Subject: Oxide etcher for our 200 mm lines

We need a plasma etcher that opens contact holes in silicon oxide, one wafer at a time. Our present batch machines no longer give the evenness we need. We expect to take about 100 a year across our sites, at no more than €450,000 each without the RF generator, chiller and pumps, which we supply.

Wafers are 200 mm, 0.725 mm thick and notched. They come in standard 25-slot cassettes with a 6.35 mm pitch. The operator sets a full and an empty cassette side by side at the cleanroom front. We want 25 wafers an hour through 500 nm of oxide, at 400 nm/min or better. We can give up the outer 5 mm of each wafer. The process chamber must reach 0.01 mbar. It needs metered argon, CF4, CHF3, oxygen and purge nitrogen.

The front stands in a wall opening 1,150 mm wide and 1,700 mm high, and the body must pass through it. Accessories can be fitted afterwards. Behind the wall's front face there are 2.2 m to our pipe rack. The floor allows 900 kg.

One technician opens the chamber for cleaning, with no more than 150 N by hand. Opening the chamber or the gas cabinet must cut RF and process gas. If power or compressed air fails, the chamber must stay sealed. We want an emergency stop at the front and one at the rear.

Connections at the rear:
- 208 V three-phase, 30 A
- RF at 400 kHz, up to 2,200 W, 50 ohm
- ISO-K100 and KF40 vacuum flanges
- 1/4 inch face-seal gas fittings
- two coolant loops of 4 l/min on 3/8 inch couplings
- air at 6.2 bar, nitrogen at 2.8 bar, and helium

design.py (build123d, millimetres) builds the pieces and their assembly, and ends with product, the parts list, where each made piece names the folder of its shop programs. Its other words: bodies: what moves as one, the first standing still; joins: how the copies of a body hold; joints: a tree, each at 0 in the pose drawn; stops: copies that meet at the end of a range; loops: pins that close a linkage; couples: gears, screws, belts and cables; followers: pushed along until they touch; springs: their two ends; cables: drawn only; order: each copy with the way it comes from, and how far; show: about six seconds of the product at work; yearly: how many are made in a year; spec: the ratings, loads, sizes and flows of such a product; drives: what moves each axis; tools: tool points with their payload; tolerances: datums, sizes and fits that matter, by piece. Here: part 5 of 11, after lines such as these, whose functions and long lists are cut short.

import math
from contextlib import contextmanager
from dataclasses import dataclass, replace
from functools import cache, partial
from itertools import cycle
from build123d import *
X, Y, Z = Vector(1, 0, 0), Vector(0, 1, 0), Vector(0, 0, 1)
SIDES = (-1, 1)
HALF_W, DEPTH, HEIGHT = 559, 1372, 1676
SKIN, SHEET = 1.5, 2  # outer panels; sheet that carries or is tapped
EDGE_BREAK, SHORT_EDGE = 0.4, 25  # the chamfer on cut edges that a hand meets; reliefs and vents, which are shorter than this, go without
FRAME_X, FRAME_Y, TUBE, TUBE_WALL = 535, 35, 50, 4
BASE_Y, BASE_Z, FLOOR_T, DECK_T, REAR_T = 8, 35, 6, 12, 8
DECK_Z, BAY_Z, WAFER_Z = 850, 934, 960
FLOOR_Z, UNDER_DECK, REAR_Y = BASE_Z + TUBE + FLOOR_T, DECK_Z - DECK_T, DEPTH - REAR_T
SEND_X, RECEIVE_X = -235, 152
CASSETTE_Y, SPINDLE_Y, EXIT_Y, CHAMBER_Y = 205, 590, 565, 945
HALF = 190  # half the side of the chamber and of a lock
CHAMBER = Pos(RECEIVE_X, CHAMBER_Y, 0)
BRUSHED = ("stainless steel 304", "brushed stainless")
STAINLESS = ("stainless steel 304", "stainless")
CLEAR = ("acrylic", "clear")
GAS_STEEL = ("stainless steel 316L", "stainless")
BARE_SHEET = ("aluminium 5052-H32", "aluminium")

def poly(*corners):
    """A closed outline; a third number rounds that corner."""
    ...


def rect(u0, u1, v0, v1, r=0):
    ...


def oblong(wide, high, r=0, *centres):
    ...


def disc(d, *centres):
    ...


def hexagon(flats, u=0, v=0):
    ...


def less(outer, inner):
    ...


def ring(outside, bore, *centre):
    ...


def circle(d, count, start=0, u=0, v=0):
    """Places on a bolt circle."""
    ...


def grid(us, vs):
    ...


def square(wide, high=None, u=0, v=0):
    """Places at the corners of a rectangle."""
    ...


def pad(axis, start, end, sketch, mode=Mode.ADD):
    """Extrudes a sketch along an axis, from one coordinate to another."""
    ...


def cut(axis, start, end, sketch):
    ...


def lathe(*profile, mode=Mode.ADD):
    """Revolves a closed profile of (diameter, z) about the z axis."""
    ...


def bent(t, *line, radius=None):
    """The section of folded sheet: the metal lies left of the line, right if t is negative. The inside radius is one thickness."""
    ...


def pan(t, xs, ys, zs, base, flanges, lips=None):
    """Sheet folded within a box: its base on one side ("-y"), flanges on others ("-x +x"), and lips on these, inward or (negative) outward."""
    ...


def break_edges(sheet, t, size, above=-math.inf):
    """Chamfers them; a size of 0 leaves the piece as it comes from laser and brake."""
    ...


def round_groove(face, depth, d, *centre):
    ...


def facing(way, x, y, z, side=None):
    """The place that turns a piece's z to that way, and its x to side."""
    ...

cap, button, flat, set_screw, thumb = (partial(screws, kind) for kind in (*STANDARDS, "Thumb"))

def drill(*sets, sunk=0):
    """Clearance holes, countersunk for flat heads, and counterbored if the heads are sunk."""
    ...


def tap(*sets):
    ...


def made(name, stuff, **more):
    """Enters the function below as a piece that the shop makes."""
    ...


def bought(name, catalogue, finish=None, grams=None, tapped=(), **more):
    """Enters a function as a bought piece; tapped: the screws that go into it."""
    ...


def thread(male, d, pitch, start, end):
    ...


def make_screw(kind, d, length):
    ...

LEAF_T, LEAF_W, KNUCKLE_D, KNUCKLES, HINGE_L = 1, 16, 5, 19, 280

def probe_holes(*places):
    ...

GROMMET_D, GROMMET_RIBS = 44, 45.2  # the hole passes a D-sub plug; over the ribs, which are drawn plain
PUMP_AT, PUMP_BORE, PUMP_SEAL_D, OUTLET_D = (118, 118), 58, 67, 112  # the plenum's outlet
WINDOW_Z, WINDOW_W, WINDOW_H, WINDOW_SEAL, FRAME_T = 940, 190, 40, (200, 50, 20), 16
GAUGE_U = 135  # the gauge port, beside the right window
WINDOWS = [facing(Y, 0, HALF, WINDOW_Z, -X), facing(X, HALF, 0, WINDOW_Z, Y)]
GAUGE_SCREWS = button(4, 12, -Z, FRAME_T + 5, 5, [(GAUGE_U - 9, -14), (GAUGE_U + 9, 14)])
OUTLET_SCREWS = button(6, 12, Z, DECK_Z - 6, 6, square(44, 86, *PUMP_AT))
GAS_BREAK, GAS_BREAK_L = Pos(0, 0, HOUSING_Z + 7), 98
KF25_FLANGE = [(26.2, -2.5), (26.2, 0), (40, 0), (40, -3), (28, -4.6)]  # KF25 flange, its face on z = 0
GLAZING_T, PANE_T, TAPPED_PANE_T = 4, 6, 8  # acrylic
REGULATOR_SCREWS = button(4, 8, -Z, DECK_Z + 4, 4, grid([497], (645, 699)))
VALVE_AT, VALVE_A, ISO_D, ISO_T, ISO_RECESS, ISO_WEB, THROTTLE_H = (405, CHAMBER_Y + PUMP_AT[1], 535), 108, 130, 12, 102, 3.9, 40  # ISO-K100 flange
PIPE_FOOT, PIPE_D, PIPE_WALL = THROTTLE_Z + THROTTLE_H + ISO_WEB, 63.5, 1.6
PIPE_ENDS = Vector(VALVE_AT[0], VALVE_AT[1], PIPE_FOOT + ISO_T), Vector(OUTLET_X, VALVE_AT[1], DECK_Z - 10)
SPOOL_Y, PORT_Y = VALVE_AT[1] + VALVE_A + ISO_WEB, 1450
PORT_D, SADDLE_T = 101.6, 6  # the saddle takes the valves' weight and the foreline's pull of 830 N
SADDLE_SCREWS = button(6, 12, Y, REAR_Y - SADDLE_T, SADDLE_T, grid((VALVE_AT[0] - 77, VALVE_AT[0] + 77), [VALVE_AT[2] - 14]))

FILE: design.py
LOCK_PORTS, LOCK_PORT_Y, LOCK_PORT_END = [(459, 748), (359, 748)], DEPTH + 26, REAR_Y - 25  # KF40 flange outside, KF25 flange inside
MANOMETER_AT, GAUGE_LINE_Y, VACUUM_SWITCH_X, GAUGE_VALVE_X = (492, 1195), CHAMBER_Y + GAUGE_U, 392, 440
GAUGE_STAND_SCREWS = button(4, 8, -Z, DECK_Z + SHEET, SHEET, grid((465, 519), [1135]))
MANOMETER_SCREWS = button(4, 8, Y, MANOMETER_AT[1] - 42, SHEET, grid((465, 519), [915]))


def iso_flange(axis, face, back, centre=(0, 0)):
    """An ISO-K100 flange with its recess and claw groove; back is the way from its face to its tube."""
    pad(axis, face, face + back * ISO_T, disc(ISO_D, centre))
    cut(axis, face, face + back * 4.5, disc(ISO_RECESS, centre))
    cut(axis, face + back * (ISO_T - 2), face + back * ISO_T, ring(ISO_D - 5, ISO_D - 15, centre))


def slanted(d):
    """The pump pipe's body between its two flanges."""
    low, high = PIPE_ENDS
    return Pos(low) * Face(Wire([Edge.make_ellipse(d / 2 * (high - low).length / (high - low).Z, d / 2)])), (high - low).length, high - low


@made("Outlet flange", STAINLESS)
def make_outlet_flange():
    with BuildPart() as flange:
        pad(Z, DECK_Z - 10, DECK_Z, ring(OUTLET_D, PUMP_BORE, PUMP_AT))
        round_groove(DECK_Z, -1, PUMP_SEAL_D, PUMP_AT)
        drill(OUTLET_SCREWS)
        OUTLET_SCREWS.bore(12, -4, 0)
    return flange.part


@made("Pump pipe", STAINLESS)
def make_pump_pipe():
    with BuildPart() as pipe:
        extrude(*slanted(PIPE_D))
        extrude(*slanted(PIPE_D - 2 * PIPE_WALL), mode=Mode.SUBTRACT)
    return pipe.part


@made("Pipe flange", STAINLESS)
def make_pipe_flange():
    with BuildPart() as flange:
        iso_flange(Z, 0, 1)
        cut(Z, 0, ISO_T, disc(PUMP_BORE))
    return flange.part


@bought("Centering ring", "centering ring ISO100 with FKM O-ring and outer ring", "aluminium", 60)
def make_centering_ring():
    web = ISO_WEB / 2
    with BuildPart() as centering:
        lathe((97, -web - 2), (101.7, -web - 2), (101.7, -web), (124, -web), (124, web), (101.7, web), (101.7, web + 2), (97, web + 2))
    return centering.part


CLAW_X, CLAW_H, CLAW = ISO_D / 2 + 7.5, 21, "double claw clamp for ISO-K100 flanges, stainless, with captive screw M8"
CLAW_SCREW = cap(8, 30, -Z, CLAW_H, CLAW_H + 1, [(CLAW_X, 0)])


def make_claw(side):
    rim, back = ISO_D / 2, ISO_WEB / 2 + ISO_T
    section = [(rim - 6.5, back - 2), (rim - 3.5, back - 2), (rim - 3.5, back + 0.3), (rim + 0.8, back + 0.3), (rim + 0.8, 1), (CLAW_X + 8, 1), (CLAW_X + 8, CLAW_H), (rim - 6.5, CLAW_H)]
    with BuildPart() as claw:
        pad(Y, -10, 10, poly(*[(u, side * v) for u, v in section]))
        if side > 0:
            add(Pos(CLAW_SCREW.points[0]) * make_screw("Cap", CLAW_SCREW.d, CLAW_SCREW.length))
        else:
            CLAW_SCREW.bore(CLAW_SCREW.d, 0, 2 * CLAW_H)
    return claw.part


bought("Plain claw", CLAW, "stainless", 66, threads=[{"male": True, "d": 8, "pitch": 1.25, "from": [CLAW_X, 0, 1], "to": [CLAW_X, 0, CLAW_H - CLAW_SCREW.length]}])(make_claw, 1)
bought("Tapped claw", CLAW, "stainless", 48, [CLAW_SCREW])(make_claw, -1)


THROTTLE, VANE_X, VANE_HALF = "twin-vane throttle valve ISO-K100 with gearbox, stepper and controller, 24 V, 2 N m", 24, 41


@bought("Throttle vane", THROTTLE, "stainless", 70)
def make_throttle_vane():
    with BuildPart() as vane:
        pad(Z, -1, 1, disc(96))
        pad(Z, -1, 1, rect(0.25, 50, -VANE_HALF, VANE_HALF), Mode.INTERSECT)
        pad(Y, -47, 47, disc(6, (VANE_X, 0)))
    return vane.part


@bought("Throttle valve", THROTTLE, "stainless", 3060)
def make_throttle_valve():
    with BuildPart() as valve:
        pad(Z, ISO_T, THROTTLE_H - ISO_T, disc(110))
        iso_flange(Z, 0, 1)
        iso_flange(Z, THROTTLE_H, -1)
        pad(Y, 0, 90, disc(14, (0, THROTTLE_H / 2)))
        pad(Y, 90, 160, oblong(60, 60, 4, (0, THROTTLE_H / 2)))
        cut(Z, 0, THROTTLE_H, disc(97))
        pad(Z, ISO_T, THROTTLE_H - ISO_T, oblong(52, 7.2, 0, *grid([0], (-VANE_HALF - 3.8, VANE_HALF + 3.8))))
        cut(Y, -47.2, 47.2, disc(6.1, *grid((-VANE_X, VANE_X), [THROTTLE_H / 2])))
    return valve.part


POPPET_VALVE, POPPET_STROKE = "right-angle poppet valve with ISO-K100 ports and round bonnet, air cylinder 80 to open, spring to shut, with position switches", 50


@bought("Isolation valve", POPPET_VALVE, "stainless", 6600)
def make_isolation_valve():
    with BuildPart() as valve:
        pad(Y, -110, 60, disc(150))
        pad(Y, 60, VALVE_A - ISO_T, disc(108))
        pad(Z, 0, VALVE_A - ISO_T, disc(108))
        iso_flange(Y, VALVE_A, -1)
        iso_flange(Z, VALVE_A, -1)
        cut(Y, -70, 56, disc(142))
        cut(Y, 0, VALVE_A, disc(100))
        cut(Z, 0, VALVE_A, disc(100))
        pad(Y, -126, -110, disc(156))  # the actuator
        pad(Y, -205, -126, disc(96))
        pad(Y, -130, -126, disc(9, *circle(136, 6)))
        cut(Y, -120 - POPPET_STROKE, 0, disc(16.1))
    return valve.part


@bought("Isolation poppet", POPPET_VALVE, "stainless", 900)
def make_isolation_poppet():
    with BuildPart() as poppet:
        pad(Y, 48, 56, disc(116))
        pad(Y, -120, 48, disc(16))
    return poppet.part


@made("Port flange", STAINLESS)
def make_port_flange():
    with BuildPart() as flange:  # ISO-K100 flange
        iso_flange(Z, 0, 1)
        cut(Z, 0, ISO_T, disc(97.6))
    return flange.part


@made("Port tube", STAINLESS)
def make_port_tube():
    with BuildPart() as tube:
        pad(Z, 0, PORT_Y - SPOOL_Y - 2 * ISO_T, ring(PORT_D, 97.6))
    return tube.part


@made("Port saddle", STAINLESS)
def make_port_saddle():
    x, _, z = VALVE_AT
    with BuildPart() as saddle:  # screwed to the rear plate, and then stitch welded to the tube, so that the line has no strain
        pad(Y, REAR_Y - SADDLE_T, REAR_Y, poly((x - 88, z, 3), (x - 88, z - 80, 50), (x + 88, z - 80, 50), (x + 88, z, 3)))
        cut(Y, REAR_Y - SADDLE_T, REAR_Y, disc(PORT_D + 0.2, (x, z)))
        drill(SADDLE_SCREWS)
    return saddle.part


@bought("Port cap", "flange cap ISO-K100, polyethylene", "#f0e818 plastic", 25, material="LDPE")
def make_port_cap():
    with BuildPart() as cover:
        lathe((0, 0), (ISO_D + 0.2, 0), (ISO_D + 0.2, -ISO_T), (ISO_D - 1, -ISO_T), (ISO_D + 1, -ISO_T - 2), (ISO_D + 3, -ISO_T - 2), (ISO_D + 3, 1.5, 1), (0, 1.5))
    return cover.part


KF_FLANGE = [(41.2, -2.5), (41.2, 0), (55, 0), (55, -3), (41, -4.9)]  # KF40 flange, its face on z = 0


@made("Lock port", STAINLESS)
def make_lock_port():
    end = LOCK_PORT_END - LOCK_PORT_Y
    with BuildPart() as port:  # its small flange passes the hole in the rear plate, and it is welded from outside
        lathe((37, -2.5), *KF_FLANGE, (41, end + 22), (28, end + 22), *[(d, end - z) for d, z in KF25_FLANGE[::-1]], (24, end + 2.5), (24, end + 24), (37, end + 30))
    return port.part


@bought("KF ring", "centering ring KF40 with FKM O-ring", "stainless", 15)
def make_kf_ring():
    web = ISO_WEB / 2
    with BuildPart() as centering:
        lathe((38, -web - 2), (41, -web - 2), (41, -web), (52, -web), (52, web), (41, web), (41, web + 2), (38, web + 2))
    return centering.part


RING_CLAMP, RING_LUG = "two-part clamp ring for KF40 flanges with captive wing screw M5", 41


@bought("Clamp half", RING_CLAMP, "aluminium", 33, [cap(5, 20, -X, 10, 11, [(RING_LUG, 0)])])
def make_clamp_half():
    with BuildPart() as half:
        lathe((47, -8), (70, -8), (70, 8), (47, 8), (47, 6.04), (57, 4.7), (57, -4.7), (47, -6.04))
        pad(Z, -7, 7, rect(-10, 10, 32, RING_LUG + 6, 3) + rect(-7, 7, -43, -32, 4))
        cut(Z, -8, 8, rect(0, 50, -50, 50))
        cut(Z, -8, 8, rect(-1, 1, -36, 50))
        cut(X, -10, 10, disc(5, (RING_LUG, 0)))
    return half.part


@bought("Clamp wing screw", RING_CLAMP, "stainless", 10, threads=thread(True, 5, 0.8, -11, -20))
def make_clamp_wing_screw():
    with BuildPart() as screw:
        lathe((0, -20), (5, -20), (5, -11), (3.8, -11), (3.8, 0), (10, 0), (8, 12), (0, 12))
        pad(Y, -1.5, 1.5, poly((-4, 5), (4, 5), (13, 14, 3), (11, 22, 3), (0, 12), (-11, 22, 3), (-13, 14, 3)))
    return screw.part


@bought("Lock tee", "KF40 tee with elbow branch, ports 100 apart, blanked outlet", "stainless", 650)
def make_lock_tee():
    apart = LOCK_PORTS[1][0] - LOCK_PORTS[0][0]
    neck = [(0, 0.1), *[(d / 2, -z) for d, z in KF_FLANGE[2:]]]
    with BuildPart() as tee:
        for x, top, r in ((0, 62, 0), (apart, 58.5, 20)):
            revolve(Pos(x, 0, 0) * (Plane.XZ * poly(*neck, (20.5, top, r), (0, top))[0]), Axis((x, 0, 0), Z))
        pad(X, apart, 0, disc(38, (0, 38)))
        lathe((0, 62), (41, 62), (41, 66.15), (55, 68.05), (55, 77.95), (41, 79.85), (0, 79.85))
        cut(Z, 0, 2.5, disc(41.2, (0, 0), (apart, 0)))
        cut(Z, 0, 60, disc(37))
        cut(Z, 0, 42, disc(37, (apart, 0)))
        cut(X, apart, 0, disc(34, (0, 38)))
    return tee.part


@bought("Gauge valve", "gauge isolation valve 1/2, air to open, with vacuum switch and welded stubs", "stainless", 900)
def make_gauge_valve():
    start, y, x = RECEIVE_X + HALF + FRAME_T, GAUGE_LINE_Y, MANOMETER_AT[0]
    axis, switch, bonnet = (y, WINDOW_Z), (VACUUM_SWITCH_X, y), (GAUGE_VALVE_X, y)
    with BuildPart() as valve:
        pad(X, start, start + 5, oblong(29, 40, 5, axis))
        pad(X, start, x, disc(12.7, axis))
        pad(Y, y, MANOMETER_AT[1] - 40, disc(12.7, (x, WINDOW_Z)))
        for nut in (GAUGE_VALVE_X - 32, GAUGE_VALVE_X + 18):  # face seal nuts
            pad(X, nut, nut + 15, hexagon(22, *axis))
        pad(Y, y + 28, y + 48, hexagon(22, x, WINDOW_Z))
        pad(Z, WINDOW_Z - 14, WINDOW_Z + 14, oblong(28, 28, 3, bonnet, (x, y)))
        pad(Z, WINDOW_Z + 14, WINDOW_Z + 26, hexagon(24, *bonnet))
        pad(Z, WINDOW_Z + 26, WINDOW_Z + 42, disc(20, bonnet))
        pad(Z, WINDOW_Z + 42, WINDOW_Z + 80, disc(44, bonnet))
        cut(Z, WINDOW_Z + 68, WINDOW_Z + 69, ring(44, 42, bonnet))
        pad(Z, WINDOW_Z + 80, WINDOW_Z + 85, hexagon(11, *bonnet))
        pad(Z, WINDOW_Z - 26, WINDOW_Z + 26, disc(9.5, switch))
        for side, end in zip(SIDES, (62, 85)):
            pad(Z, WINDOW_Z + side * 24, WINDOW_Z + side * 34, hexagon(19, *switch))
            pad(Z, WINDOW_Z + side * 34, WINDOW_Z + side * end, disc(24, switch))
        cut(X, start, x, disc(10, axis))
        cut(Z, WINDOW_Z - 34, WINDOW_Z + 34, disc(4.6, switch))
        cut(Y, y - 5, MANOMETER_AT[1] - 40, disc(9, (x, WINDOW_Z)))
        drill(GAUGE_SCREWS.at(CHAMBER * WINDOWS[1]))
    return valve.part


@bought("Manometer", "capacitance gauge 10 mbar, heated 45 C, 24 V", "#dcb878 paint", 700, [MANOMETER_SCREWS])
def make_manometer():
    x, y = MANOMETER_AT
    with BuildPart() as gauge:
        pad(Y, y - 40, y + 40, oblong(84, 62, 3, (x, 932)))
        pad(Y, y + 40, y + 52, oblong(14, 30, 3, (x, 932)))
        tap(MANOMETER_SCREWS)
    return gauge.part


@made("Gauge stand", STAINLESS)
def make_gauge_stand():
    x, y = MANOMETER_AT
    with BuildPart() as stand:
        pad(X, x - 40, x + 40, bent(SHEET, (y - 72, DECK_Z), (y - 40, DECK_Z), (y - 40, 926)))
        cut(Y, y - 42, y - 40, oblong(26, 14, 5, *grid((x - 19, x + 19), (872, 893))))
        drill(GAUGE_STAND_SCREWS, MANOMETER_SCREWS)
    return stand.part


# ---------------------------------------------------------------- Gas boxes
GAS_BOX = ((335, 528), (545, 1345), (FLOOR_Z, 450))
PILOT_BOX = ((335, 528), (460, GAS_BOX[1][0]), GAS_BOX[2])
HELIUM_BOX = ((398, 524), (505, 700), (GAS_BOX[2][1], 640))
DUCT_X, DUCT_Y, DUCT_KNEE, DUCT_TOP = (410, 470, 520), (525, 640), 690, 740
PLUG_RACK_X, PLUG_RACK_Y, PLUG_RACK_TOP, RACK_SOCKETS = DUCT_X[2] + SHEET, (644, 760), 724, grid((680, 728), (664, 684, 704))
EXHAUST_SWITCH = (452, 762, 518)
INLET_BOX, NOSE_X, NOSE_Y = ((335, 549), (DEPTH, 1715), (70, 428)), 476, 1915
GASKET_T, SPONGE_T, DOOR_LIP, DOOR_SILL = 3, 4, 14, 38  # a shut door or plate squeezes its sponge by a quarter
NOSE_END, HATCH_RIM = NOSE_Y - GASKET_T - SHEET, 24
SIDE_HATCH, END_HATCH = (DEPTH + 20, NOSE_END, *INLET_BOX[2]), (INLET_BOX[0][0], NOSE_X, *INLET_BOX[2])  # screwed plates on gaskets
SIDE_HATCH_SCREWS = button(4, 8, X, INLET_BOX[0][0] - GASKET_T - SHEET, GASKET_T + SHEET, grid(range(1405, 1898, 123), (85, 413)) + grid((1405, 1897), [249]))
END_HATCH_SCREWS = button(4, 8, -Y, NOSE_Y, GASKET_T + SHEET, grid((348, 463), range(85, 414, 82)))
STICKS, PANEL_X = [150 + 60 * k for k in range(5)], GAS_BOX[0][0] + 24  # five metered lines; the lowest is nitrogen, which purges the mixer and the delivery line
STICK_Y = {"outlet": 990, "controller": 1105, "inlet": 1220}
SEAL_THREAD, SEAL_PITCH, SEAL_GRIP, GAS_BORE, PORT_H = 14.29, 1.411, 11, 4.6, 12.7  # face seal 1/4; MFC foot
VALVE_L, CONTROLLER_L, GLAND_L, FILTER_L, MIXER_W, MIXER_BORE = 57, 124, 25, 70, 20, 12
SWIVEL_L = STICK_Y["controller"] - STICK_Y["outlet"] - (VALVE_L + CONTROLLER_L) / 2
GAS_X, MIXER_Y, MIXER_Z = PANEL_X + PORT_H, STICK_Y["outlet"] - (VALVE_L + MIXER_W) / 2 - GLAND_L, (STICKS[0] - 20, STICKS[-1] + 15)
FINAL_Y = 2 * MIXER_Y - STICK_Y["outlet"]
GAS_TUBE_D, GAS_TUBE_WALL, GAS_TUBE_R, INLET_X = 6.35, 0.9, 19, 404
INLETS, INLET_HOLE, INLET_TIP, INLET_STUB = grid([INLET_X], STICKS), 14.5, 23.7, 20  # face seal 1/4 male
DELIVERY_Y = FINAL_Y - VALVE_L / 2 - SWIVEL_L - INLET_TIP
SUPPLY_RUN = [(GAS_X, STICK_Y["inlet"] + VALVE_L / 2 + FILTER_L, 0), (GAS_X, 1740, 0), (INLET_X, 1796, 0), (INLET_X, NOSE_Y - 20, 0)]
DELIVERY_RUN = [(GAS_X, DELIVERY_Y - INLET_STUB, STICKS[-1]), (GAS_X, 720, STICKS[-1]), (GAS_X, 720, 480)]
GAS_WAYS, PILOT_WAY, LOOM_WAY, COLLAR_AT = grid([GAS_X], STICKS), (425, 135), (420, 830), (490, 1300)  # for supply tubes, pilot tubes, the controllers' cables and the exhaust
GAS_WAY_D, WAY_SPONGE_T, WAY_SLEEVE = 30, 20, (34, STICKS[-1] - STICKS[0] + 34, 8, (GAS_X, sum(STICKS) / len(STICKS)))  # the opening of the gasket round them
PILOT_X, PILOTS, PILOT_ENTRY = (470, 510), range(160, 381, 20), (370, 502)
PILOT_SCREWS = button(4, 8, -Y, GAS_BOX[1][0] + SHEET, SHEET, grid([490], (142, 398)))
HELIUM_CONTROLLER, HELIUM_WAYS = facing(X, HELIUM_BOX[0][0] + SHEET, 602, 510), grid((550, 655), [580])
HELIUM_PLATE_SCREWS = thumb(4, 8, -X, HELIUM_BOX[0][1] + SHEET, SHEET, square(136, 166, sum(HELIUM_BOX[1]) / 2, sum(HELIUM_BOX[2]) / 2))
GAS_SWITCH = facing(X, GAS_BOX[0][1] + GASKET_T, 620, 428)
INLET_SWITCH = Pos(*[inlet[1] - gas[1] for inlet, gas in zip(INLET_BOX, GAS_BOX)]) * Pos(0, 490)  # from the place of the gas door's
GAS_PANEL_T, FOOT_SCREWS = 3, button(4, 8, -Z, SHEET, SHEET, square(48, 41)[::3])  # from the door's side
VALVE_SCREW = button(4, 8, -Z, SHEET, SHEET, [(0, 22)])
CONTROLLER_SCREWS = button(4, 8, Z, -SHEET, SHEET, [(-34.5, -9), (34.5, 9)])
GAS_VALVES = [facing(X, PANEL_X, STICK_Y[end], z, way) for z in STICKS for end, way in (("outlet", Y), ("inlet", -Y))] + [facing(X, PANEL_X, FINAL_Y, STICKS[-1], -Y)]
CONTROLLERS = [facing(X, PANEL_X, STICK_Y["controller"], z) for z in STICKS]
GAS_BOX_SCREWS = button(6, 12, -Z, FLOOR_Z + SHEET, SHEET, grid([470], (600, 945, 1290)))
GAS_PANEL_SCREWS = button(4, 8, -X, GAS_BOX[0][0] + SHEET + GAS_PANEL_T, GAS_PANEL_T, grid((578, 1312), (140, 400)))
PILOT_BOX_SCREWS = button(4, 8, -Y, GAS_BOX[1][0] + SHEET, SHEET, grid([430], (FLOOR_Z + 12, 438)))
HELIUM_BOX_SCREWS = button(4, 8, Z, GAS_BOX[2][1] - SHEET, SHEET, grid((425, 500), [688]))
PLUG_RACK_SCREWS = button(4, 8, -Z, HELIUM_BOX[2][1] + SHEET, SHEET, grid([498], (656, 686)))
RACK_TAB_SCREWS = button(3, 5, -X, PLUG_RACK_X, SHEET, grid((603, 630), [PLUG_RACK_TOP - 15]))
PILOT_WINDOW_SCREWS = button(4, 12, -X, PILOT_BOX[0][1], SHEET, grid((469, 497), (135, 271, 407)))
NITROGEN_REGULATOR = Pos(0, 550, GAS_BOX[2][1] - DECK_Z)  # from the place of the air's
EXHAUST_SWITCH_SCREWS = button(4, 8, -Z, GAS_BOX[2][1] + SHEET, SHEET, grid([EXHAUST_SWITCH[0] - 55], (745, 779)))
INLET_BOX_SCREWS = button(6, 12, -Y, DEPTH + SHEET, SHEET, grid((445, 510), (120, 390)))
INLET_ANGLE_SCREWS = button(6, 12, -Y, DEPTH + SHEET, SHEET, grid([312], (130, 370)))
GAS_DOORS = {"gas": GAS_BOX, "inlet": INLET_BOX}
GAS_LATCHES, LATCH_SWING = {"gas": (760, 1150), "inlet": (1420, 1650)}, 45
GAS_DOOR_SWINGS = {"gas": 114, "inlet": 110}  # until the door lies on the floor
GAS_HINGES = {door: [facing(Y, box[0][1] + GASKET_T + SHEET, (sum(box[1]) - HINGE_L) / 2 + off, box[2][0] + DOOR_SILL + 0.5, Z) for off in offsets]
              for (door, box), offsets in zip(GAS_DOORS.items(), ((-240, 240), [0]))}  # plug welded through their holes


def gas_tub(box):
    pan(SHEET, *box, "-x", "-y +y -z +z", {"-y": DOOR_LIP, "+y": DOOR_LIP})


def gas_door(box):
    (_, face), ys, (foot, top) = box
    pad(X, face + GASKET_T, face + GASKET_T + SHEET, rect(*ys, foot + DOOR_SILL + 1, top, 3))


def sill_screws(box):
    (_, face), (front, back), (foot, _) = box
    return button(4, 8, -X, face + GASKET_T + SHEET, GASKET_T + SHEET, grid((front + 9, back - 9), [foot + DOOR_SILL / 2]))


def gas_sill(box):
    (_, face), (front, back), (foot, _) = box
    pad(X, face, face + GASKET_T + SHEET, rect(front, back, foot, foot + DOOR_SILL))
    drill(sill_screws(box))


def gas_gasket(box):
    """It shuts on the box's lips and roof, and on the sill's upper edge; the exhaust keeps the box under the room's pressure."""
    (_, face), (front, back), (foot, top) = box
    door, sill = face + GASKET_T, foot + DOOR_SILL
    pad(X, door - SPONGE_T, door, less(rect(front, back, sill - SPONGE_T + GASKET_T, top, 3), rect(front + DOOR_LIP, back - DOOR_LIP, sill + DOOR_LIP, top - DOOR_LIP, 3)))


SPONGE = ("foam", "#d8502c rubber")


@made("Gas box", BRUSHED)
def make_gas_box():
    with BuildPart() as box:
        gas_tub(GAS_BOX)
        cut(Y, GAS_BOX[1][1] - SHEET, GAS_BOX[1][1], disc(GAS_WAY_D, *GAS_WAYS))
        cut(Y, GAS_BOX[1][0], GAS_BOX[1][0] + SHEET, disc(36, PILOT_WAY))
        cut(Z, GAS_BOX[2][1] - SHEET, GAS_BOX[2][1], disc(8, DELIVERY_RUN[-1][:2]) + disc(GROMMET_D, LOOM_WAY) + disc(47, COLLAR_AT))
        drill(GAS_BOX_SCREWS, PILOT_BOX_SCREWS, HELIUM_BOX_SCREWS, PILOT_SCREWS)
        tap(GAS_PANEL_SCREWS, EXHAUST_SWITCH_SCREWS, REGULATOR_SCREWS.at(NITROGEN_REGULATOR), GAS_BOARD_STUDS.at(GAS_BOARD), sill_screws(GAS_BOX))
    return box.part


@made("Gas door", BRUSHED)
def make_gas_door(edge_break=EDGE_BREAK):
    with BuildPart() as door:
        gas_door(GAS_BOX)
        break_edges(door, SHEET, edge_break)
    return door.part


@made("Gas door sill", BRUSHED)
def make_gas_door_sill():
    with BuildPart() as sill:
        gas_sill(GAS_BOX)
    return sill.part


@made("Gas door gasket", SPONGE)
def make_gas_door_gasket():
    with BuildPart() as gasket:
        gas_gasket(GAS_BOX)
    return gasket.part

@made("Way gasket", SPONGE)
def make_way_gasket():
    wide, high, r, centre = WAY_SLEEVE
    with BuildPart() as gasket:  # shuts the supply tubes in from the gas box to the rear plate, so that the exhaust draws on the inlet box too
        pad(Y, GAS_BOX[1][1], GAS_BOX[1][1] + WAY_SPONGE_T, less(oblong(wide + 2 * DOOR_LIP, high + 2 * DOOR_LIP, r, centre), oblong(*WAY_SLEEVE)))
    return gasket.part


@made("Gas panel", BARE_SHEET)
def make_gas_panel():
    with BuildPart() as panel:
        pan(GAS_PANEL_T, (GAS_BOX[0][0] + SHEET, PANEL_X), (590, 1300), (115, 425), "+x", "-y +y", {"-y": -22, "+y": -22})
        cut(X, PANEL_X - GAS_PANEL_T, PANEL_X, oblong(62, 76, 6, (718, 236), (847, 236), (718, 338)) + oblong(62, 48, 6, (847, 324)) + oblong(44, 30, 6, (785, 140), (785, 266), (925, 176), (925, 300)))
        cut(X, PANEL_X - GAS_PANEL_T, PANEL_X, disc(4.5, *grid([658], (140, 187, 316)), *grid([674], (220, 235, 265, 280)), *grid((909, 925, 941), (258, 274))))  # for further lines
        drill(GAS_PANEL_SCREWS)
        tap(*map(VALVE_SCREW.at, GAS_VALVES), *map(FOOT_SCREWS.at, CONTROLLERS))
    return panel.part


def face_seal_ends(length, swivel=0):
    """Male ends at both sides; with a swivel, the end at +x is so much longer and has a nut, which runs back on its neck."""
    bead = length / 2 + swivel
    pad(X, -length / 2, 0 if swivel else bead, disc(SEAL_THREAD, (0, PORT_H)))
    if swivel:
        pad(X, 0, bead, disc(8.9, (0, PORT_H)))
        pad(X, bead - 9, bead + SEAL_GRIP, hexagon(19, 0, PORT_H))
        cut(X, bead, bead + SEAL_GRIP, disc(SEAL_THREAD, (0, PORT_H)))
    cut(X, -length / 2, bead, disc(GAS_BORE, (0, PORT_H)))


def face_seal_part(name, catalogue, finish, grams, length, swivel=0):
    bead, male = length / 2 + swivel, SEAL_GRIP + 2
    ends = [(True, -length / 2, male - length / 2), (False, bead, bead + SEAL_GRIP) if swivel else (True, bead, bead - male)]
    threads = [{"male": outside, "d": SEAL_THREAD, "pitch": SEAL_PITCH, "from": [start, 0, PORT_H], "to": [end, 0, PORT_H]} for outside, start, end in ends]
    return bought(name, catalogue, finish, grams, material="stainless steel 316", threads=threads)


def make_gas_valve():
    with BuildPart() as valve:
        pad(Z, 0, SHEET, rect(-8, 8, 0, 28, 3))
        pad(Z, 0, 24, oblong(28.5, 28.5))
        lathe((0, 24), (22, 24), (22, 36), (34, 36), (34, 72, 2), (5, 72), (5, 66), (0, 66))
        face_seal_ends(VALVE_L, SWIVEL_L)
        drill(VALVE_SCREW)
    return valve.part


def make_controller(high, foot):
    with BuildPart() as controller:
        pad(Z, 0, 2 * PORT_H, oblong(80, 28.5))
        pad(Z, 2 * PORT_H, high, oblong(76, 27, 2))
        pad(Z, high, high + 8, oblong(30, 12, 2))
        face_seal_ends(CONTROLLER_L)
        if foot:
            pad(Z, 0, SHEET, oblong(60, 53, 3))
            drill(FOOT_SCREWS)
        else:
            tap(CONTROLLER_SCREWS)
    return controller.part


def make_face_seal_fitting(length, body):
    """From a male end's bead at z = 0 to a stub for an orbital weld."""
    with BuildPart() as fitting:
        pad(Z, 0, length, disc(GAS_TUBE_D))
        pad(Z, 0, length - 15, disc(body))
        pad(Z, -SEAL_GRIP, 9, hexagon(19))
        cut(Z, -SEAL_GRIP, 0, disc(SEAL_THREAD))
        cut(Z, 0, length, disc(GAS_BORE))
    return fitting.part


def face_seal_fitting(name, catalogue, grams, length, body):
    bought(name, catalogue, "stainless", grams, material="stainless steel 316", threads=thread(False, SEAL_THREAD, SEAL_PITCH, 0, -SEAL_GRIP))(make_face_seal_fitting, length, body)


face_seal_part("Gas valve", "gas diaphragm valve on a foot, face seal 1/4 male to swivel nut, air to open", "stainless", 280, VALVE_L, SWIVEL_L)(make_gas_valve)
face_seal_part("Flow controller", "mass flow controller 1/4 face seal, 1 slm, 28.5 wide, on its mounting plate", "light grey paint", 760, CONTROLLER_L)(make_controller, 120, True)
bought("Helium controller", "pressure controller for tube 6, 20 mbar, with flow meter and shut-off", "light grey paint", 700, [CONTROLLER_SCREWS])(make_controller, 95, False)
face_seal_fitting("Gas gland", "weld gland with nut and gasket, face seal 1/4 female", 32, GLAND_L, 8.9)
face_seal_fitting("Gas filter", "in-line gas filter 0.003 micron, face seal 1/4 female to weld stub", 85, FILTER_L, 20)


@bought("Gas break", "alumina gas break 5 kV with brazed 316L ends, O-ring boss M12 x 1.5 to face seal 1/4 male", "white ceramic", 70,
        threads=thread(True, 12, 1.5, 0, -10) + thread(True, SEAL_THREAD, SEAL_PITCH, GAS_BREAK_L, GAS_BREAK_L - SEAL_GRIP - 2))
def make_gas_break():
    neck = GAS_BREAK_L - 16
    with BuildPart() as insulator:  # keeps the electrode's RF off the gas line
        lathe((0, -10), (12, -10), (12, 0), (18, 0), (18, 6), (12, 6), (12, neck), (SEAL_THREAD, neck), (SEAL_THREAD, GAS_BREAK_L), (0, GAS_BREAK_L))
        for z in (6, neck - 8):
            pad(Z, z, z + 8, hexagon(17))
        cut(Z, -10, GAS_BREAK_L, disc(GAS_BORE))
    return insulator.part


@made("Gas mixer", GAS_STEEL)
def make_gas_mixer():
    with BuildPart() as mixer:  # gathers the five lines ahead of the final valve
        pad(Z, *MIXER_Z, oblong(MIXER_W, MIXER_W))
        cut(Z, *MIXER_Z, disc(MIXER_BORE))  # drilled from both ends, and plugged
        cut(Y, 0, MIXER_W / 2, disc(GAS_BORE, *grid([0], STICKS)))
        cut(Y, -MIXER_W / 2, 0, disc(GAS_BORE, (0, STICKS[-1])))
    return mixer.part


@made("Mixer plug", GAS_STEEL)
def make_mixer_plug():
    with BuildPart() as plug:
        pad(Z, -SHEET, 0, disc(MIXER_BORE + 4))
    return plug.part


def gas_tube(run):
    with BuildLine() as path:
        FilletPolyline(*run, radius=GAS_TUBE_R)
    sweep(Plane(run[0], z_dir=Y) * ring(GAS_TUBE_D, GAS_TUBE_D - 2 * GAS_TUBE_WALL)[0], path.wire())


@made("Supply tube", GAS_STEEL)
def make_supply_tube():
    with BuildPart() as supply:
        gas_tube(SUPPLY_RUN)
    return supply.part


@made("Delivery tube", GAS_STEEL)
def make_delivery_tube():
    with BuildPart() as delivery:
        gas_tube(DELIVERY_RUN)
    return delivery.part


@made("Exhaust collar", STAINLESS)
def make_exhaust_collar():
    with BuildPart() as collar:  # takes the 2 inch scrubbed duct
        pad(Z, 0, 30, ring(50.8, 47.6))
    return collar.part


@made("Switch bracket", STAINLESS)
def make_switch_bracket():
    (x, y, z), roof = GAS_SWITCH.position, GAS_BOX[2][1] - SHEET
    with BuildPart() as bracket:
        pad(Y, y - 12, y + 12, bent(-3, (x - 36, roof), (x - 10, roof), (x - 10, z - 10)))
        probe_holes(GAS_SWITCH)
    return bracket.part


@bought("Pilot manifold", "solenoid valve manifold, 12 stations 3/2 with lamps, 24 V 0.5 W each", "dark grey plastic", 900, [PILOT_SCREWS])
def make_pilot_manifold():
    wall = GAS_BOX[1][0]
    with BuildPart() as manifold:
        pad(Y, wall - 22, wall, rect(*PILOT_X, PILOTS[0] - 26, PILOTS[-1] + 26, 2))
        pad(Y, wall - 70, wall - 22, oblong(36, 16, 0, *grid([sum(PILOT_X) / 2], PILOTS)))
        tap(PILOT_SCREWS)
    return manifold.part


@made("Pilot window", CLEAR)
def make_pilot_window():
    face = PILOT_BOX[0][1] - SHEET
    with BuildPart() as window:
        pad(X, face - TAPPED_PANE_T, face, rect(464.5, 503, 122, 420, 3))
        tap(PILOT_WINDOW_SCREWS)
    return window.part


@made("Pilot box", BRUSHED)
def make_pilot_box():
    with BuildPart() as box:
        pan(SHEET, *PILOT_BOX, "-y", "-x +x -z +z", {"-z": 20, "+z": 20})
        cut(X, PILOT_BOX[0][1] - SHEET, PILOT_BOX[0][1], rect(474, 492, 130, 412, 2))
        cut(Z, PILOT_BOX[2][1] - SHEET, PILOT_BOX[2][1], disc(GROMMET_D, PILOT_ENTRY))
        cut(Y, PILOT_BOX[1][0], PILOT_BOX[1][0] + SHEET, oblong(40, 4, 2, *grid([490], range(190, 311, 20))))  # vents
        drill(PILOT_WINDOW_SCREWS)
        tap(PILOT_BOX_SCREWS)
    return box.part


@made("Helium box", BRUSHED)
def make_helium_box():
    with BuildPart() as box:
        pan(SHEET, *HELIUM_BOX, "-x", "-y +y -z +z", {"-z": 20, "+z": 20})
        cut(X, HELIUM_BOX[0][0], HELIUM_BOX[0][0] + SHEET, disc(20, *HELIUM_WAYS))
        drill(CONTROLLER_SCREWS.at(HELIUM_CONTROLLER))
        cut(Z, HELIUM_BOX[2][1] - SHEET, HELIUM_BOX[2][1], rect(DUCT_X[0] + 6, DUCT_X[1] - 8, DUCT_Y[0] + 8, DUCT_Y[1] - 8, 5))
        tap(HELIUM_BOX_SCREWS, PLUG_RACK_SCREWS, HELIUM_PLATE_SCREWS)
    return box.part


@made("Helium plate", BRUSHED)
def make_helium_plate():
    (_, face), ys, zs = HELIUM_BOX
    with BuildPart() as plate:
        pad(X, face, face + SHEET, less(rect(*ys, *zs, 3), disc(20, (592, 555))))
        drill(HELIUM_PLATE_SCREWS)
    return plate.part


@made("Helium duct", BRUSHED)
def make_helium_duct():
    (back, toe, face), foot, fold = DUCT_X, HELIUM_BOX[2][1], 2 * SKIN
    with BuildPart() as duct:
        pad(Y, DUCT_Y[0] + fold, DUCT_Y[1] - fold, bent(SKIN, (toe, foot), (face, DUCT_KNEE), (face, DUCT_TOP)))
        for y, side in zip(DUCT_Y, SIDES):
            pad(Z, DUCT_KNEE + fold, DUCT_TOP, bent(side * SKIN, (face, y - side * 3 * SKIN), (face, y), (back, y)))
            pad(Y, y, y - side * SKIN, poly((back, foot), (toe, foot), (face - 3 * SKIN, DUCT_KNEE - 3 * SKIN), (face - 3 * SKIN, DUCT_TOP), (back, DUCT_TOP)))
        tap(RACK_TAB_SCREWS)
    return duct.part


@made("Plug rack", STAINLESS)
def make_plug_rack():
    face, foot = PLUG_RACK_X, HELIUM_BOX[2][1]
    with BuildPart() as rack:
        pad(X, face - SHEET, face, rect(595, PLUG_RACK_Y[0] + 10, PLUG_RACK_TOP - 30, PLUG_RACK_TOP, 3))
        pad(Y, *PLUG_RACK_Y, bent(SHEET, (face - 32, foot), (face, foot), (face, PLUG_RACK_TOP)))
        cut(X, face - SHEET, face, oblong(30, 10, 0, *RACK_SOCKETS))
        drill(PLUG_RACK_SCREWS, RACK_TAB_SCREWS)
    return rack.part


@bought("Exhaust switch", "differential pressure switch 10 to 60 Pa on a foot, 24 V", "#e04020 paint", 330)
def make_exhaust_switch():
    (x, y, z), foot = EXHAUST_SWITCH, GAS_BOX[2][1]
    with BuildPart() as switch:
        pad(Y, y - 26, y + 26, bent(SHEET, (x - 64, foot), (x - 40, foot), (x - 40, z)))
        pad(X, x - 40, x, disc(76, (y, z)))
        pad(X, x, x + 16, oblong(44, 18, 3, (y, z - 8)))
        drill(EXHAUST_SWITCH_SCREWS)
    return switch.part


def hatchway(u0, u1, v0, v1):
    return rect(u0 + HATCH_RIM, u1 - HATCH_RIM, v0 + HATCH_RIM, v1 - HATCH_RIM, 6)


@made("Inlet box", BRUSHED)
def make_inlet_box(edge_break=EDGE_BREAK):
    xs, (front, step_y), zs = INLET_BOX
    with BuildPart() as box:
        pan(SHEET, xs, (front, NOSE_END), zs, "-x", "-y +y -z +z", {"-y": DOOR_LIP})
        cut(X, xs[0], xs[0] + SHEET, hatchway(*SIDE_HATCH))
        cut(Z, *zs, rect(NOSE_X, HALF_W, step_y, NOSE_Y))
        cut(Y, front, front + SHEET, rect(GAS_X - 16, INLET_X + 12, STICKS[0] - 16, STICKS[-1] + 16, 8))
        cut(Y, NOSE_END - SHEET, NOSE_END, hatchway(*END_HATCH))
        drill(INLET_BOX_SCREWS)
        tap(SIDE_HATCH_SCREWS, END_HATCH_SCREWS, sill_screws(INLET_BOX))
        break_edges(box, SHEET, edge_break)
    return box.part


@made("Inlet side gasket", SPONGE)
def make_inlet_side_gasket():
    with BuildPart() as gasket:
        pad(X, INLET_BOX[0][0] - SPONGE_T, INLET_BOX[0][0], less(rect(*SIDE_HATCH, 3), hatchway(*SIDE_HATCH)))
        drill(SIDE_HATCH_SCREWS)
    return gasket.part


@made("Inlet side plate", BRUSHED)
def make_inlet_side_plate(edge_break=EDGE_BREAK):
    face = INLET_BOX[0][0] - GASKET_T
    with BuildPart() as plate:
        pad(X, face - SHEET, face, rect(*SIDE_HATCH, 3))
        drill(SIDE_HATCH_SCREWS)
        break_edges(plate, SHEET, edge_break)
    return plate.part


@made("Inlet end gasket", SPONGE)
def make_inlet_end_gasket():
    with BuildPart() as gasket:
        pad(Y, NOSE_END, NOSE_END + SPONGE_T, less(rect(*END_HATCH, 3), hatchway(*END_HATCH)))
        drill(END_HATCH_SCREWS)
    return gasket.part


@made("Inlet end plate", BRUSHED)
def make_inlet_end_plate(edge_break=EDGE_BREAK):
    with BuildPart() as plate:
        pad(Y, NOSE_Y - SHEET, NOSE_Y, less(rect(*END_HATCH, 3), disc(INLET_HOLE, *INLETS)))
        drill(END_HATCH_SCREWS)
        break_edges(plate, SHEET, edge_break)
    return plate.part


@made("Inlet nose", BRUSHED)
def make_inlet_nose(edge_break=EDGE_BREAK):
    (_, face), (_, step_y), (foot, top) = INLET_BOX
    with BuildPart() as nose:
        pad(Z, foot + SHEET, top - SHEET, bent(SHEET, (face, step_y - DOOR_LIP), (face, step_y), (NOSE_X, step_y), (NOSE_X, NOSE_END - 2 * SHEET)))
        pad(Z, foot + 2 * SHEET, top - 2 * SHEET, rect(NOSE_X - SHEET, NOSE_X, NOSE_END - 3 * SHEET, NOSE_END - SHEET))
        tap(sill_screws(INLET_BOX))
        break_edges(nose, SHEET, edge_break)
    return nose.part


@made("Inlet angle", BRUSHED)
def make_inlet_angle(edge_break=EDGE_BREAK):
    (side, _), _, (foot, top) = INLET_BOX
    with BuildPart() as angle:
        pad(Z, foot, top - 2 * SHEET, bent(SHEET, (300, DEPTH), (side, DEPTH), (side, SIDE_HATCH[0] - 1)))
        pad(Y, DEPTH, DEPTH + SHEET, poly((298, 41, 4), (side - 2 * SHEET, 41), (side - 2 * SHEET, top), (FRAME_X - 5, top), (FRAME_X - 5, 457, 4), (side, 457, 4), (side, 440), (298, 440, 4)))
        drill(INLET_ANGLE_SCREWS)
        break_edges(angle, SHEET, edge_break)
    return angle.part


@made("Inlet door", BRUSHED)
def make_inlet_door(edge_break=EDGE_BREAK):
    with BuildPart() as door:
        gas_door(INLET_BOX)
        cut(X, INLET_BOX[0][1], HALF_W, rect(1530, 1546, 125, 390, 3))  # lets the exhaust's air in
        break_edges(door, SHEET, edge_break)
    return door.part


@made("Inlet door sill", BRUSHED)
def make_inlet_door_sill(edge_break=EDGE_BREAK):
    with BuildPart() as sill:
        gas_sill(INLET_BOX)
        break_edges(sill, GASKET_T + SHEET, edge_break)
    return sill.part


@made("Inlet door gasket", SPONGE)
def make_inlet_door_gasket():
    with BuildPart() as gasket:
        gas_gasket(INLET_BOX)
    return gasket.part


@bought("Gas inlet", "bulkhead weld union, face seal 1/4 male", "stainless", 45, material="stainless steel 316", threads=thread(True, 14.29, 1.411, 8, 18.9))
def make_gas_inlet():
    with BuildPart() as union:
        pad(Z, 0, 8, hexagon(19))
        lathe((0, -INLET_STUB), (6.35, -INLET_STUB), (6.35, -6), (14.29, -6), (14.29, 18.9), (12.2, 18.9), (12.2, 23.3), (8.85, 23.3), (7.85, INLET_TIP), (6.85, 23.3), (0, 23.3))
        cut(Z, -20, 24, disc(4.6))
    return union.part


@bought("Inlet cap", "blank cap, face seal 1/4 female", "stainless", 30, material="stainless steel 316", threads=thread(False, 14.29, 1.411, 10, INLET_TIP))
def make_inlet_cap():
    with BuildPart() as blank:
        pad(Z, 10, 30, hexagon(19))
        cut(Z, 10, INLET_TIP, disc(14.29))
    return blank.part


LATCH = "toggle latch 60 x 20, weld-on, stainless, 500 N"


@bought("Latch base", LATCH, "stainless", 15, material="stainless steel 304")
def make_latch_base():
    with BuildPart() as base:
        pad(Z, 0, 1.5, rect(-58, -22, -11, 11, 2))
        for side in SIDES:
            pad(Y, side * 9, side * 11, rect(-52, -38, 1, 13, 3))
        pad(Y, -10, 10, disc(3, (-45, 8)))
    return base.part


@bought("Latch hook", LATCH, "stainless", 20, material="stainless steel 304")
def make_latch_hook():
    with BuildPart() as hook:
        pad(Y, -8.9, 8.9, less(poly((-49, 4, 3), (0, 4), (0, -8), (2, -8), (2, 7, 3), (-49, 12, 3)), disc(3.1, (-45, 8))))
    return hook.part


# ---------------------------------------------------------------- Electrics and rear services
AC_BOX = ((335, 500), (175, 412), (FLOOR_Z, 636))
AC_SOCKETS, AC_PLUGS, AC_DATA = grid([391], (591, 562, 468, 306)), grid([358], (532, 302)), (391, 521)
AC_FACE_SCREWS = button(4, 8, -X, AC_BOX[0][1], 0, grid([375], (447, 434)))  # close the holes for options
AC_FLANGES = [facing(X, AC_BOX[0][1], *at) for at in AC_PLUGS]
AC_BOX_SCREWS = button(6, 12, -Z, FLOOR_Z + SHEET, SHEET, grid([323], (215, 360)))
WALL_X, WALL_Y, WALL_TOP = -282, (420, 1180), 756  # the plate with the switchgear, beside the tunnel
WALL_WAYS = grid((890, 998, 1091), [500])  # the motors' cables pass here, four to a grommet
WALL_SCREWS = button(6, 12, -Z, FLOOR_Z + 3, 3, grid([WALL_X - 24], (500, 1100)))
WATER, SERVICE_SOCKETS, SMALL_SOCKETS = grid([518], (680, 628, 576, 524)), grid((382, 331), [820]), [(-470, 586)]
SOCKET_SCREWS, SPARE_HOLES = button(4, 8, -Z, 3, 3, square(32, 40)), {28: (468, 820), 56: (-459, 718)}
SERVICES = {"helium": (428, 820), "air": (486, 617), "nitrogen": (486, 585)}
EXHAUST_AT = (412, 655)  # 4 inch duct
PLUG_AT = (-28, -20)  # on the power inlet's plate
MAINS_BOX, MAINS_WAY = ((-432, -300), (1262, REAR_Y), (328, 662)), (-360, 470)  # shuts in the backs of the inlet and the main breaker; a conduit leads on to the wiring duct
MAINS_BOX_SCREWS = button(4, 12, -Y, DEPTH, REAR_T, [(-316, 650), (-419, 650), (-322, 340)])
MAINS_PLATES = ("Main breaker", "Power inlet")
MAINS_BOX_EARTH = cap(5, 12, -Y, MAINS_BOX[1][0] + SHEET, 0, [(-395, 380)])
BLIND_SCREWS = button(4, 8, -Y, DEPTH, 0, [(-316, 683), (-495, 548), (164, 830), (164, 774), (279, 754), (335, 601)])  # close the holes for options
BREAKER_AT, INLET_AT, BLANK_AT, SIGNAL_PLATES = (-356, 546), (-363, 405), (-480, 468), [(231, 798), (74, 798)]


def plate_screws(wide, high):
    return button(4, 8, -Z, SHEET, SHEET, square(wide - 14, high - 14))


REAR_PLATES = {"Main breaker": (78, 124, BREAKER_AT), "Power inlet": (130, 106, INLET_AT), "Blanking plate": (76, 134, BLANK_AT),
               "Pump interface": (74, 90, SIGNAL_PLATES[0]), "Signal interface": (160, 90, SIGNAL_PLATES[1])}


def rear_plate(name, deep=0):
    wide, high, _ = REAR_PLATES[name]
    pad(Z, 0, SHEET, oblong(wide, high, 4))
    if deep:
        pad(Z, -deep, 0, oblong(wide - 28, high - 28, 2))
    drill(plate_screws(wide, high))


@bought("Main breaker", "panel circuit breaker 3-pole 30 A 240 V with lock-out plate", "dark grey plastic", 600)
def make_main_breaker():
    with BuildPart() as breaker:
        rear_plate("Main breaker", 65)
        pad(Z, SHEET, 10, oblong(52, 62, 2) + oblong(18, 100, 2))
        cut(Z, 6, 10, oblong(9, 44, 1, (-17, 0), (17, 0)))
        pad(Z, 6, 20, oblong(7, 8, 1, *grid((-17, 0, 17), [-12])))  # the three toggles and their tie bar
        pad(Z, 18, 26, oblong(60, 12, 3, (0, -12)))
        pad(X, -1.5, 1.5, less(rect(6, 40, 8, 30, 5), disc(9, (23, 21))))  # takes the padlock
    return breaker.part


@bought("Power inlet", "locking power inlet 208 V 30 A, five-wire, with plug and service outlet", "light grey plastic", 550)
def make_power_inlet():
    with BuildPart() as inlet:
        rear_plate("Power inlet", 45)
        for d, start, end in ((56, SHEET, 14), (51, 14, 62), (53, 62, 76)):  # collar, body and cap of the plug
            pad(Z, start, end, disc(d, PLUG_AT))
        pad(Z, 76, 85, oblong(46, 28, 6, PLUG_AT))  # cord clamp
        pad(Z, SHEET, 6, oblong(32, 40, 5, (35, -22)) + oblong(68, 26, 2, (20, 30)))
        cut(Z, SHEET, 6, oblong(2, 8, 0, (29, -27), (41, -27)) + disc(5, (35, -13)))
    return inlet.part


@made("Mains box", ("galvanised steel DX51D", "zinc steel"))
def make_mains_box():
    with BuildPart() as box:
        pan(SHEET, *MAINS_BOX, "-y", "-x +x -z +z", {"-z": 22, "+z": 22})
        cut(Y, MAINS_BOX[1][0], MAINS_BOX[1][0] + SHEET, disc(GROMMET_D, MAINS_WAY))
        tap(MAINS_BOX_SCREWS, MAINS_BOX_EARTH)
    return box.part


@made("Blanking plate", BRUSHED)
def make_blanking_plate():
    with BuildPart() as plate:
        rear_plate("Blanking plate")
    return plate.part


@bought("Pump interface", "interface plate with two coaxial sockets and a D-sub 37", "stainless", 160)
def make_pump_interface():
    with BuildPart() as plate:
        rear_plate("Pump interface", 20)
        pad(Z, SHEET, 16, disc(15, (22, -22), (22, 2)) + oblong(44, 14, 3, (-4, 26)))
        cut(Z, 8, 16, ring(11, 3, (22, -22)) + ring(11, 3, (22, 2)) + oblong(41, 11, 2, (-4, 26)))
    return plate.part


@bought("Signal interface", "interface plate with three fuses and three signal sockets", "stainless", 300)
def make_signal_interface():
    with BuildPart() as plate:
        rear_plate("Signal interface", 20)
        pad(Z, SHEET, 14, disc(12, *grid([46], (-19, 0, 19))) + oblong(14, 40, 3, (14, 0), (-20, 0)) + disc(22, (-55, 5)))
        cut(Z, 8, 14, oblong(11, 37, 2, (14, 0), (-20, 0)) + disc(18, (-55, 5)))
        cut(Z, 12.5, 14, oblong(1.5, 9, 0, *grid([46], (-19, 0, 19))))
    return plate.part


@bought("Flange socket", "circular socket 28 mm with flange, 14 poles", "black plastic", 40)
def make_flange_socket():
    with BuildPart() as socket:
        pad(Z, 0, SOCKET_SCREWS.grip, oblong(42, 50, 4))
        pad(Z, -18, 16, disc(27.6))
        cut(Z, 4, 16, disc(22))
        drill(SOCKET_SCREWS)
    return socket.part


@bought("Water coupling", "bulkhead quick coupling 3/8, stainless, M20 x 1.5", "stainless", 190, threads=thread(True, 20, 1.5, 0, -REAR_T))
def make_water_coupling():
    with BuildPart() as coupling:
        pad(Z, 0, 10, hexagon(27))
        lathe((0, -40), (14, -40), (14, -20), (20, -20), (20, 25), (30, 25), (30, 62), (24, 62), (24, 80), (17, 80), (17, 98), (0, 98))
        cut(Z, -40, 98, disc(9.5))
    return coupling.part


UPPER_RETURN, RETURN_INLET, RETURN_LEAD = facing(-Y, WATER[1][0], DEPTH - 40, WATER[1][1]), (-34, 0, 42), (0, 0, 68)  # on the tail of the second coupling


@bought("Return flow switch", "angle flow switch 3/8, piston and reed contact, makes above 2 L/min, 24 V 1 A, push-in outlet 14", "brass", 230)
def make_return_flow_switch():
    reach, _, level = RETURN_INLET
    with BuildPart() as switch:
        lathe((14, -16), (22, -16), (22, 0), (26, 0), (26, 56), (12, 56), (12, RETURN_LEAD[2]), (0, RETURN_LEAD[2]), (0, level + 6), (9.5, level + 6), (9.5, 0), (14, 0))
        pad(X, reach, -8, disc(16, (0, level)))
        pad(X, reach + 2, reach + 14, hexagon(19, 0, level))
        cut(X, reach, 0, disc(9, (0, level)))
    return switch.part


@made("AC box", BRUSHED)
def make_ac_box():
    (left, right), (front, back), (foot, top) = AC_BOX
    with BuildPart() as box:
        pan(SHEET, *AC_BOX, "+x", "-y +y -z +z", {"-y": 20, "+y": 20})
        pad(Z, foot, foot + SHEET, rect(left - 24, left, front + 10, back - 10))
        cut(X, right - SHEET, right, disc(16, *AC_SOCKETS) + disc(28, *AC_PLUGS) + oblong(10, 30, 0, AC_DATA))
        drill(AC_BOX_SCREWS)
        tap(AC_PLATE_SCREWS, AC_FACE_SCREWS, *map(SOCKET_SCREWS.at, AC_FLANGES))
    return box.part


# The switchgear stands in three rows between wiring ducts
PLATE_X, PLATE_MID, MODULE = WALL_X - 3, sum(WALL_Y) / 2, 18
RACEWAY_W, RACEWAY_H, RACEWAY_L, RACEWAY_LEVELS, RISER_U = 40, 100, 36 * MODULE, (245, 425), 348
HAT_W, HAT_H, HAT_L, HAT_Z, DRIVER_Z = 35, 7.5, 17 * MODULE, sum(RACEWAY_LEVELS) / 2, 660  # top-hat rail EN 60715
CARDS, CARD_PITCH, TERMINAL_PAIRS = 12, 20.32, 12
SWITCHGEAR = {"Card cage": (270, 266, 190, [(180, 603)]), "Motor driver": (50, 150, 120, grid(range(-63, -280, -3 * MODULE), [DRIVER_Z])),
              "Line filter": (126, 80, 70, [(-243, 160)]), "Main contactor": (54, 86, 100, [(-279, HAT_Z)]),
              "Branch breaker": (35.8, 86, 72, grid(range(-216, -35, 2 * MODULE), [HAT_Z])),
              "Terminal row": (TERMINAL_PAIRS * MODULE, 60, 50, [(126, HAT_Z)]), "Safety relay": (35.8, 98, 112, grid((288, 252), [HAT_Z]))}  # wide, high, deep, places
SCREWED_GEAR = ("Card cage", "Line filter")
RACEWAY_SCREWS = button(4, 8, -Z, SHEET, SHEET, grid((-180, 180), [0]))
HAT_SCREWS = button(4, 8, -Z, 1, 1, grid((-144, 144), [0]))
MAINS_TRANSFORMER, MAINS_TRANSFORMER_SCREWS, TERMINAL_BOX = Pos(-400, 230, FLOOR_Z), button(6, 12, -Z, 3, 3, square(150, 130)), (140, 70, (163, 205))


def on_plate(u, z, side=-Y):
    """A place on the switchgear plate; u runs from its middle toward the front."""
    return facing(-X, PLATE_X, PLATE_MID - u, z, side)


RACEWAYS = [on_plate(0, z) for z in RACEWAY_LEVELS] + [on_plate(side * RISER_U, RACEWAY_LEVELS[1], Z) for side in SIDES]
HAT_RAILS = [on_plate(side * (HAT_L + MODULE) / 2, z) for side, z in ((-1, HAT_Z), (1, HAT_Z), (-1, DRIVER_Z))]


def gear_screws(name):
    wide, high, _, _ = SWITCHGEAR[name]
    return cap(5, 12, -Z, 3, 3, grid([0] if wide < 150 else (20 - wide / 2, wide / 2 - 20), (-high / 2 - 7, high / 2 + 7)))


def gear_places(name):
    return [on_plate(*at) for at in SWITCHGEAR[name][3]]


def pitched(count, pitch):
    """Places at an even pitch about zero."""
    return [pitch * (k - (count - 1) / 2) for k in range(count)]


def screwed_case(name):
    wide, high, deep, _ = SWITCHGEAR[name]
    pad(Z, 0, 3, oblong(wide, high + 28, 3))
    pad(Z, 3, deep, oblong(wide, high, 2))
    drill(gear_screws(name))
    return wide, high, deep


def rail_case(name, nose, poles):
    """A case that snaps behind the lips of a top-hat rail, with a well over each terminal's screw."""
    wide, high, deep, _ = SWITCHGEAR[name]
    shoulder = 0.7 * deep
    side = [(HAT_W / 2 + 0.1, HAT_H), (HAT_W / 2 + 0.1, HAT_H - 1.1), (HAT_W / 2 - 0.5, HAT_H - 1.1), (HAT_W / 2 + 0.5, 3), (high / 2, 3), (high / 2, shoulder), (nose / 2, shoulder), (nose / 2, deep)]
    pad(X, -wide / 2, wide / 2, poly(*side, *[(-u, v) for u, v in side[::-1]]))
    cut(Z, shoulder - 6, shoulder, disc(6, *grid(pitched(poles, wide / poles), pitched(2, (high + nose) / 2))))
    return wide, high, deep


@bought("Wiring duct", f"slotted wiring duct {RACEWAY_W} x {RACEWAY_H}, {RACEWAY_L} long, PVC", "grey plastic", 380, material="PVC")
def make_wiring_duct():
    side = [(RACEWAY_W / 2, 0), (RACEWAY_W / 2, RACEWAY_H), (RACEWAY_W / 2 - 8, RACEWAY_H), (RACEWAY_W / 2 - 8, RACEWAY_H - SHEET), (RACEWAY_W / 2 - SHEET, RACEWAY_H - SHEET), (RACEWAY_W / 2 - SHEET, SHEET)]
    with BuildPart() as duct:
        pad(X, -RACEWAY_L / 2, RACEWAY_L / 2, poly(*side, *[(-u, v) for u, v in side[::-1]]))
        cut(Z, 8, RACEWAY_H, oblong(10, RACEWAY_W, 0, *grid(pitched(RACEWAY_L // MODULE, MODULE), [0])))
        drill(RACEWAY_SCREWS)
    return duct.part


@bought("Top-hat rail", f"top-hat rail EN 60715, {HAT_W} x {HAT_H}, {HAT_L} long", "zinc steel", 100, material="galvanised steel DX51D")
def make_top_hat_rail():
    side = [(13.5, 0), (13.5, HAT_H - 1), (HAT_W / 2, HAT_H - 1)]
    with BuildPart() as rail:
        pad(X, -HAT_L / 2, HAT_L / 2, bent(1, *[(-u, v) for u, v in side[::-1]], *side, radius=0.5))
        drill(HAT_SCREWS)
    return rail.part


@bought("Card cage", "card cage 6U, 12 slots, with processor and input and output cards, 24 V 150 W", "aluminium", 11000)
def make_card_cage():
    slots = pitched(CARDS, CARD_PITCH)
    with BuildPart() as cage:
        wide, high, deep = screwed_case("Card cage")
        pad(Z, deep, deep + 2.5, oblong(CARD_PITCH - 0.6, high - 4, 0, *grid(slots, [0])))
        pad(Z, deep, deep + 20, oblong(14, 12, 0, *grid(slots, pitched(2, high - 30))))  # ejector handles
        pad(Z, deep, deep + 7, oblong(8, 30, 2, *grid(slots[::3], (-40, 20))))
        for side in SIDES:
            cut(X, side * wide / 2, side * (wide / 2 - 2), oblong(5, 110, 2, *grid(pitched(12, 16), [deep / 2])))
    return cage.part
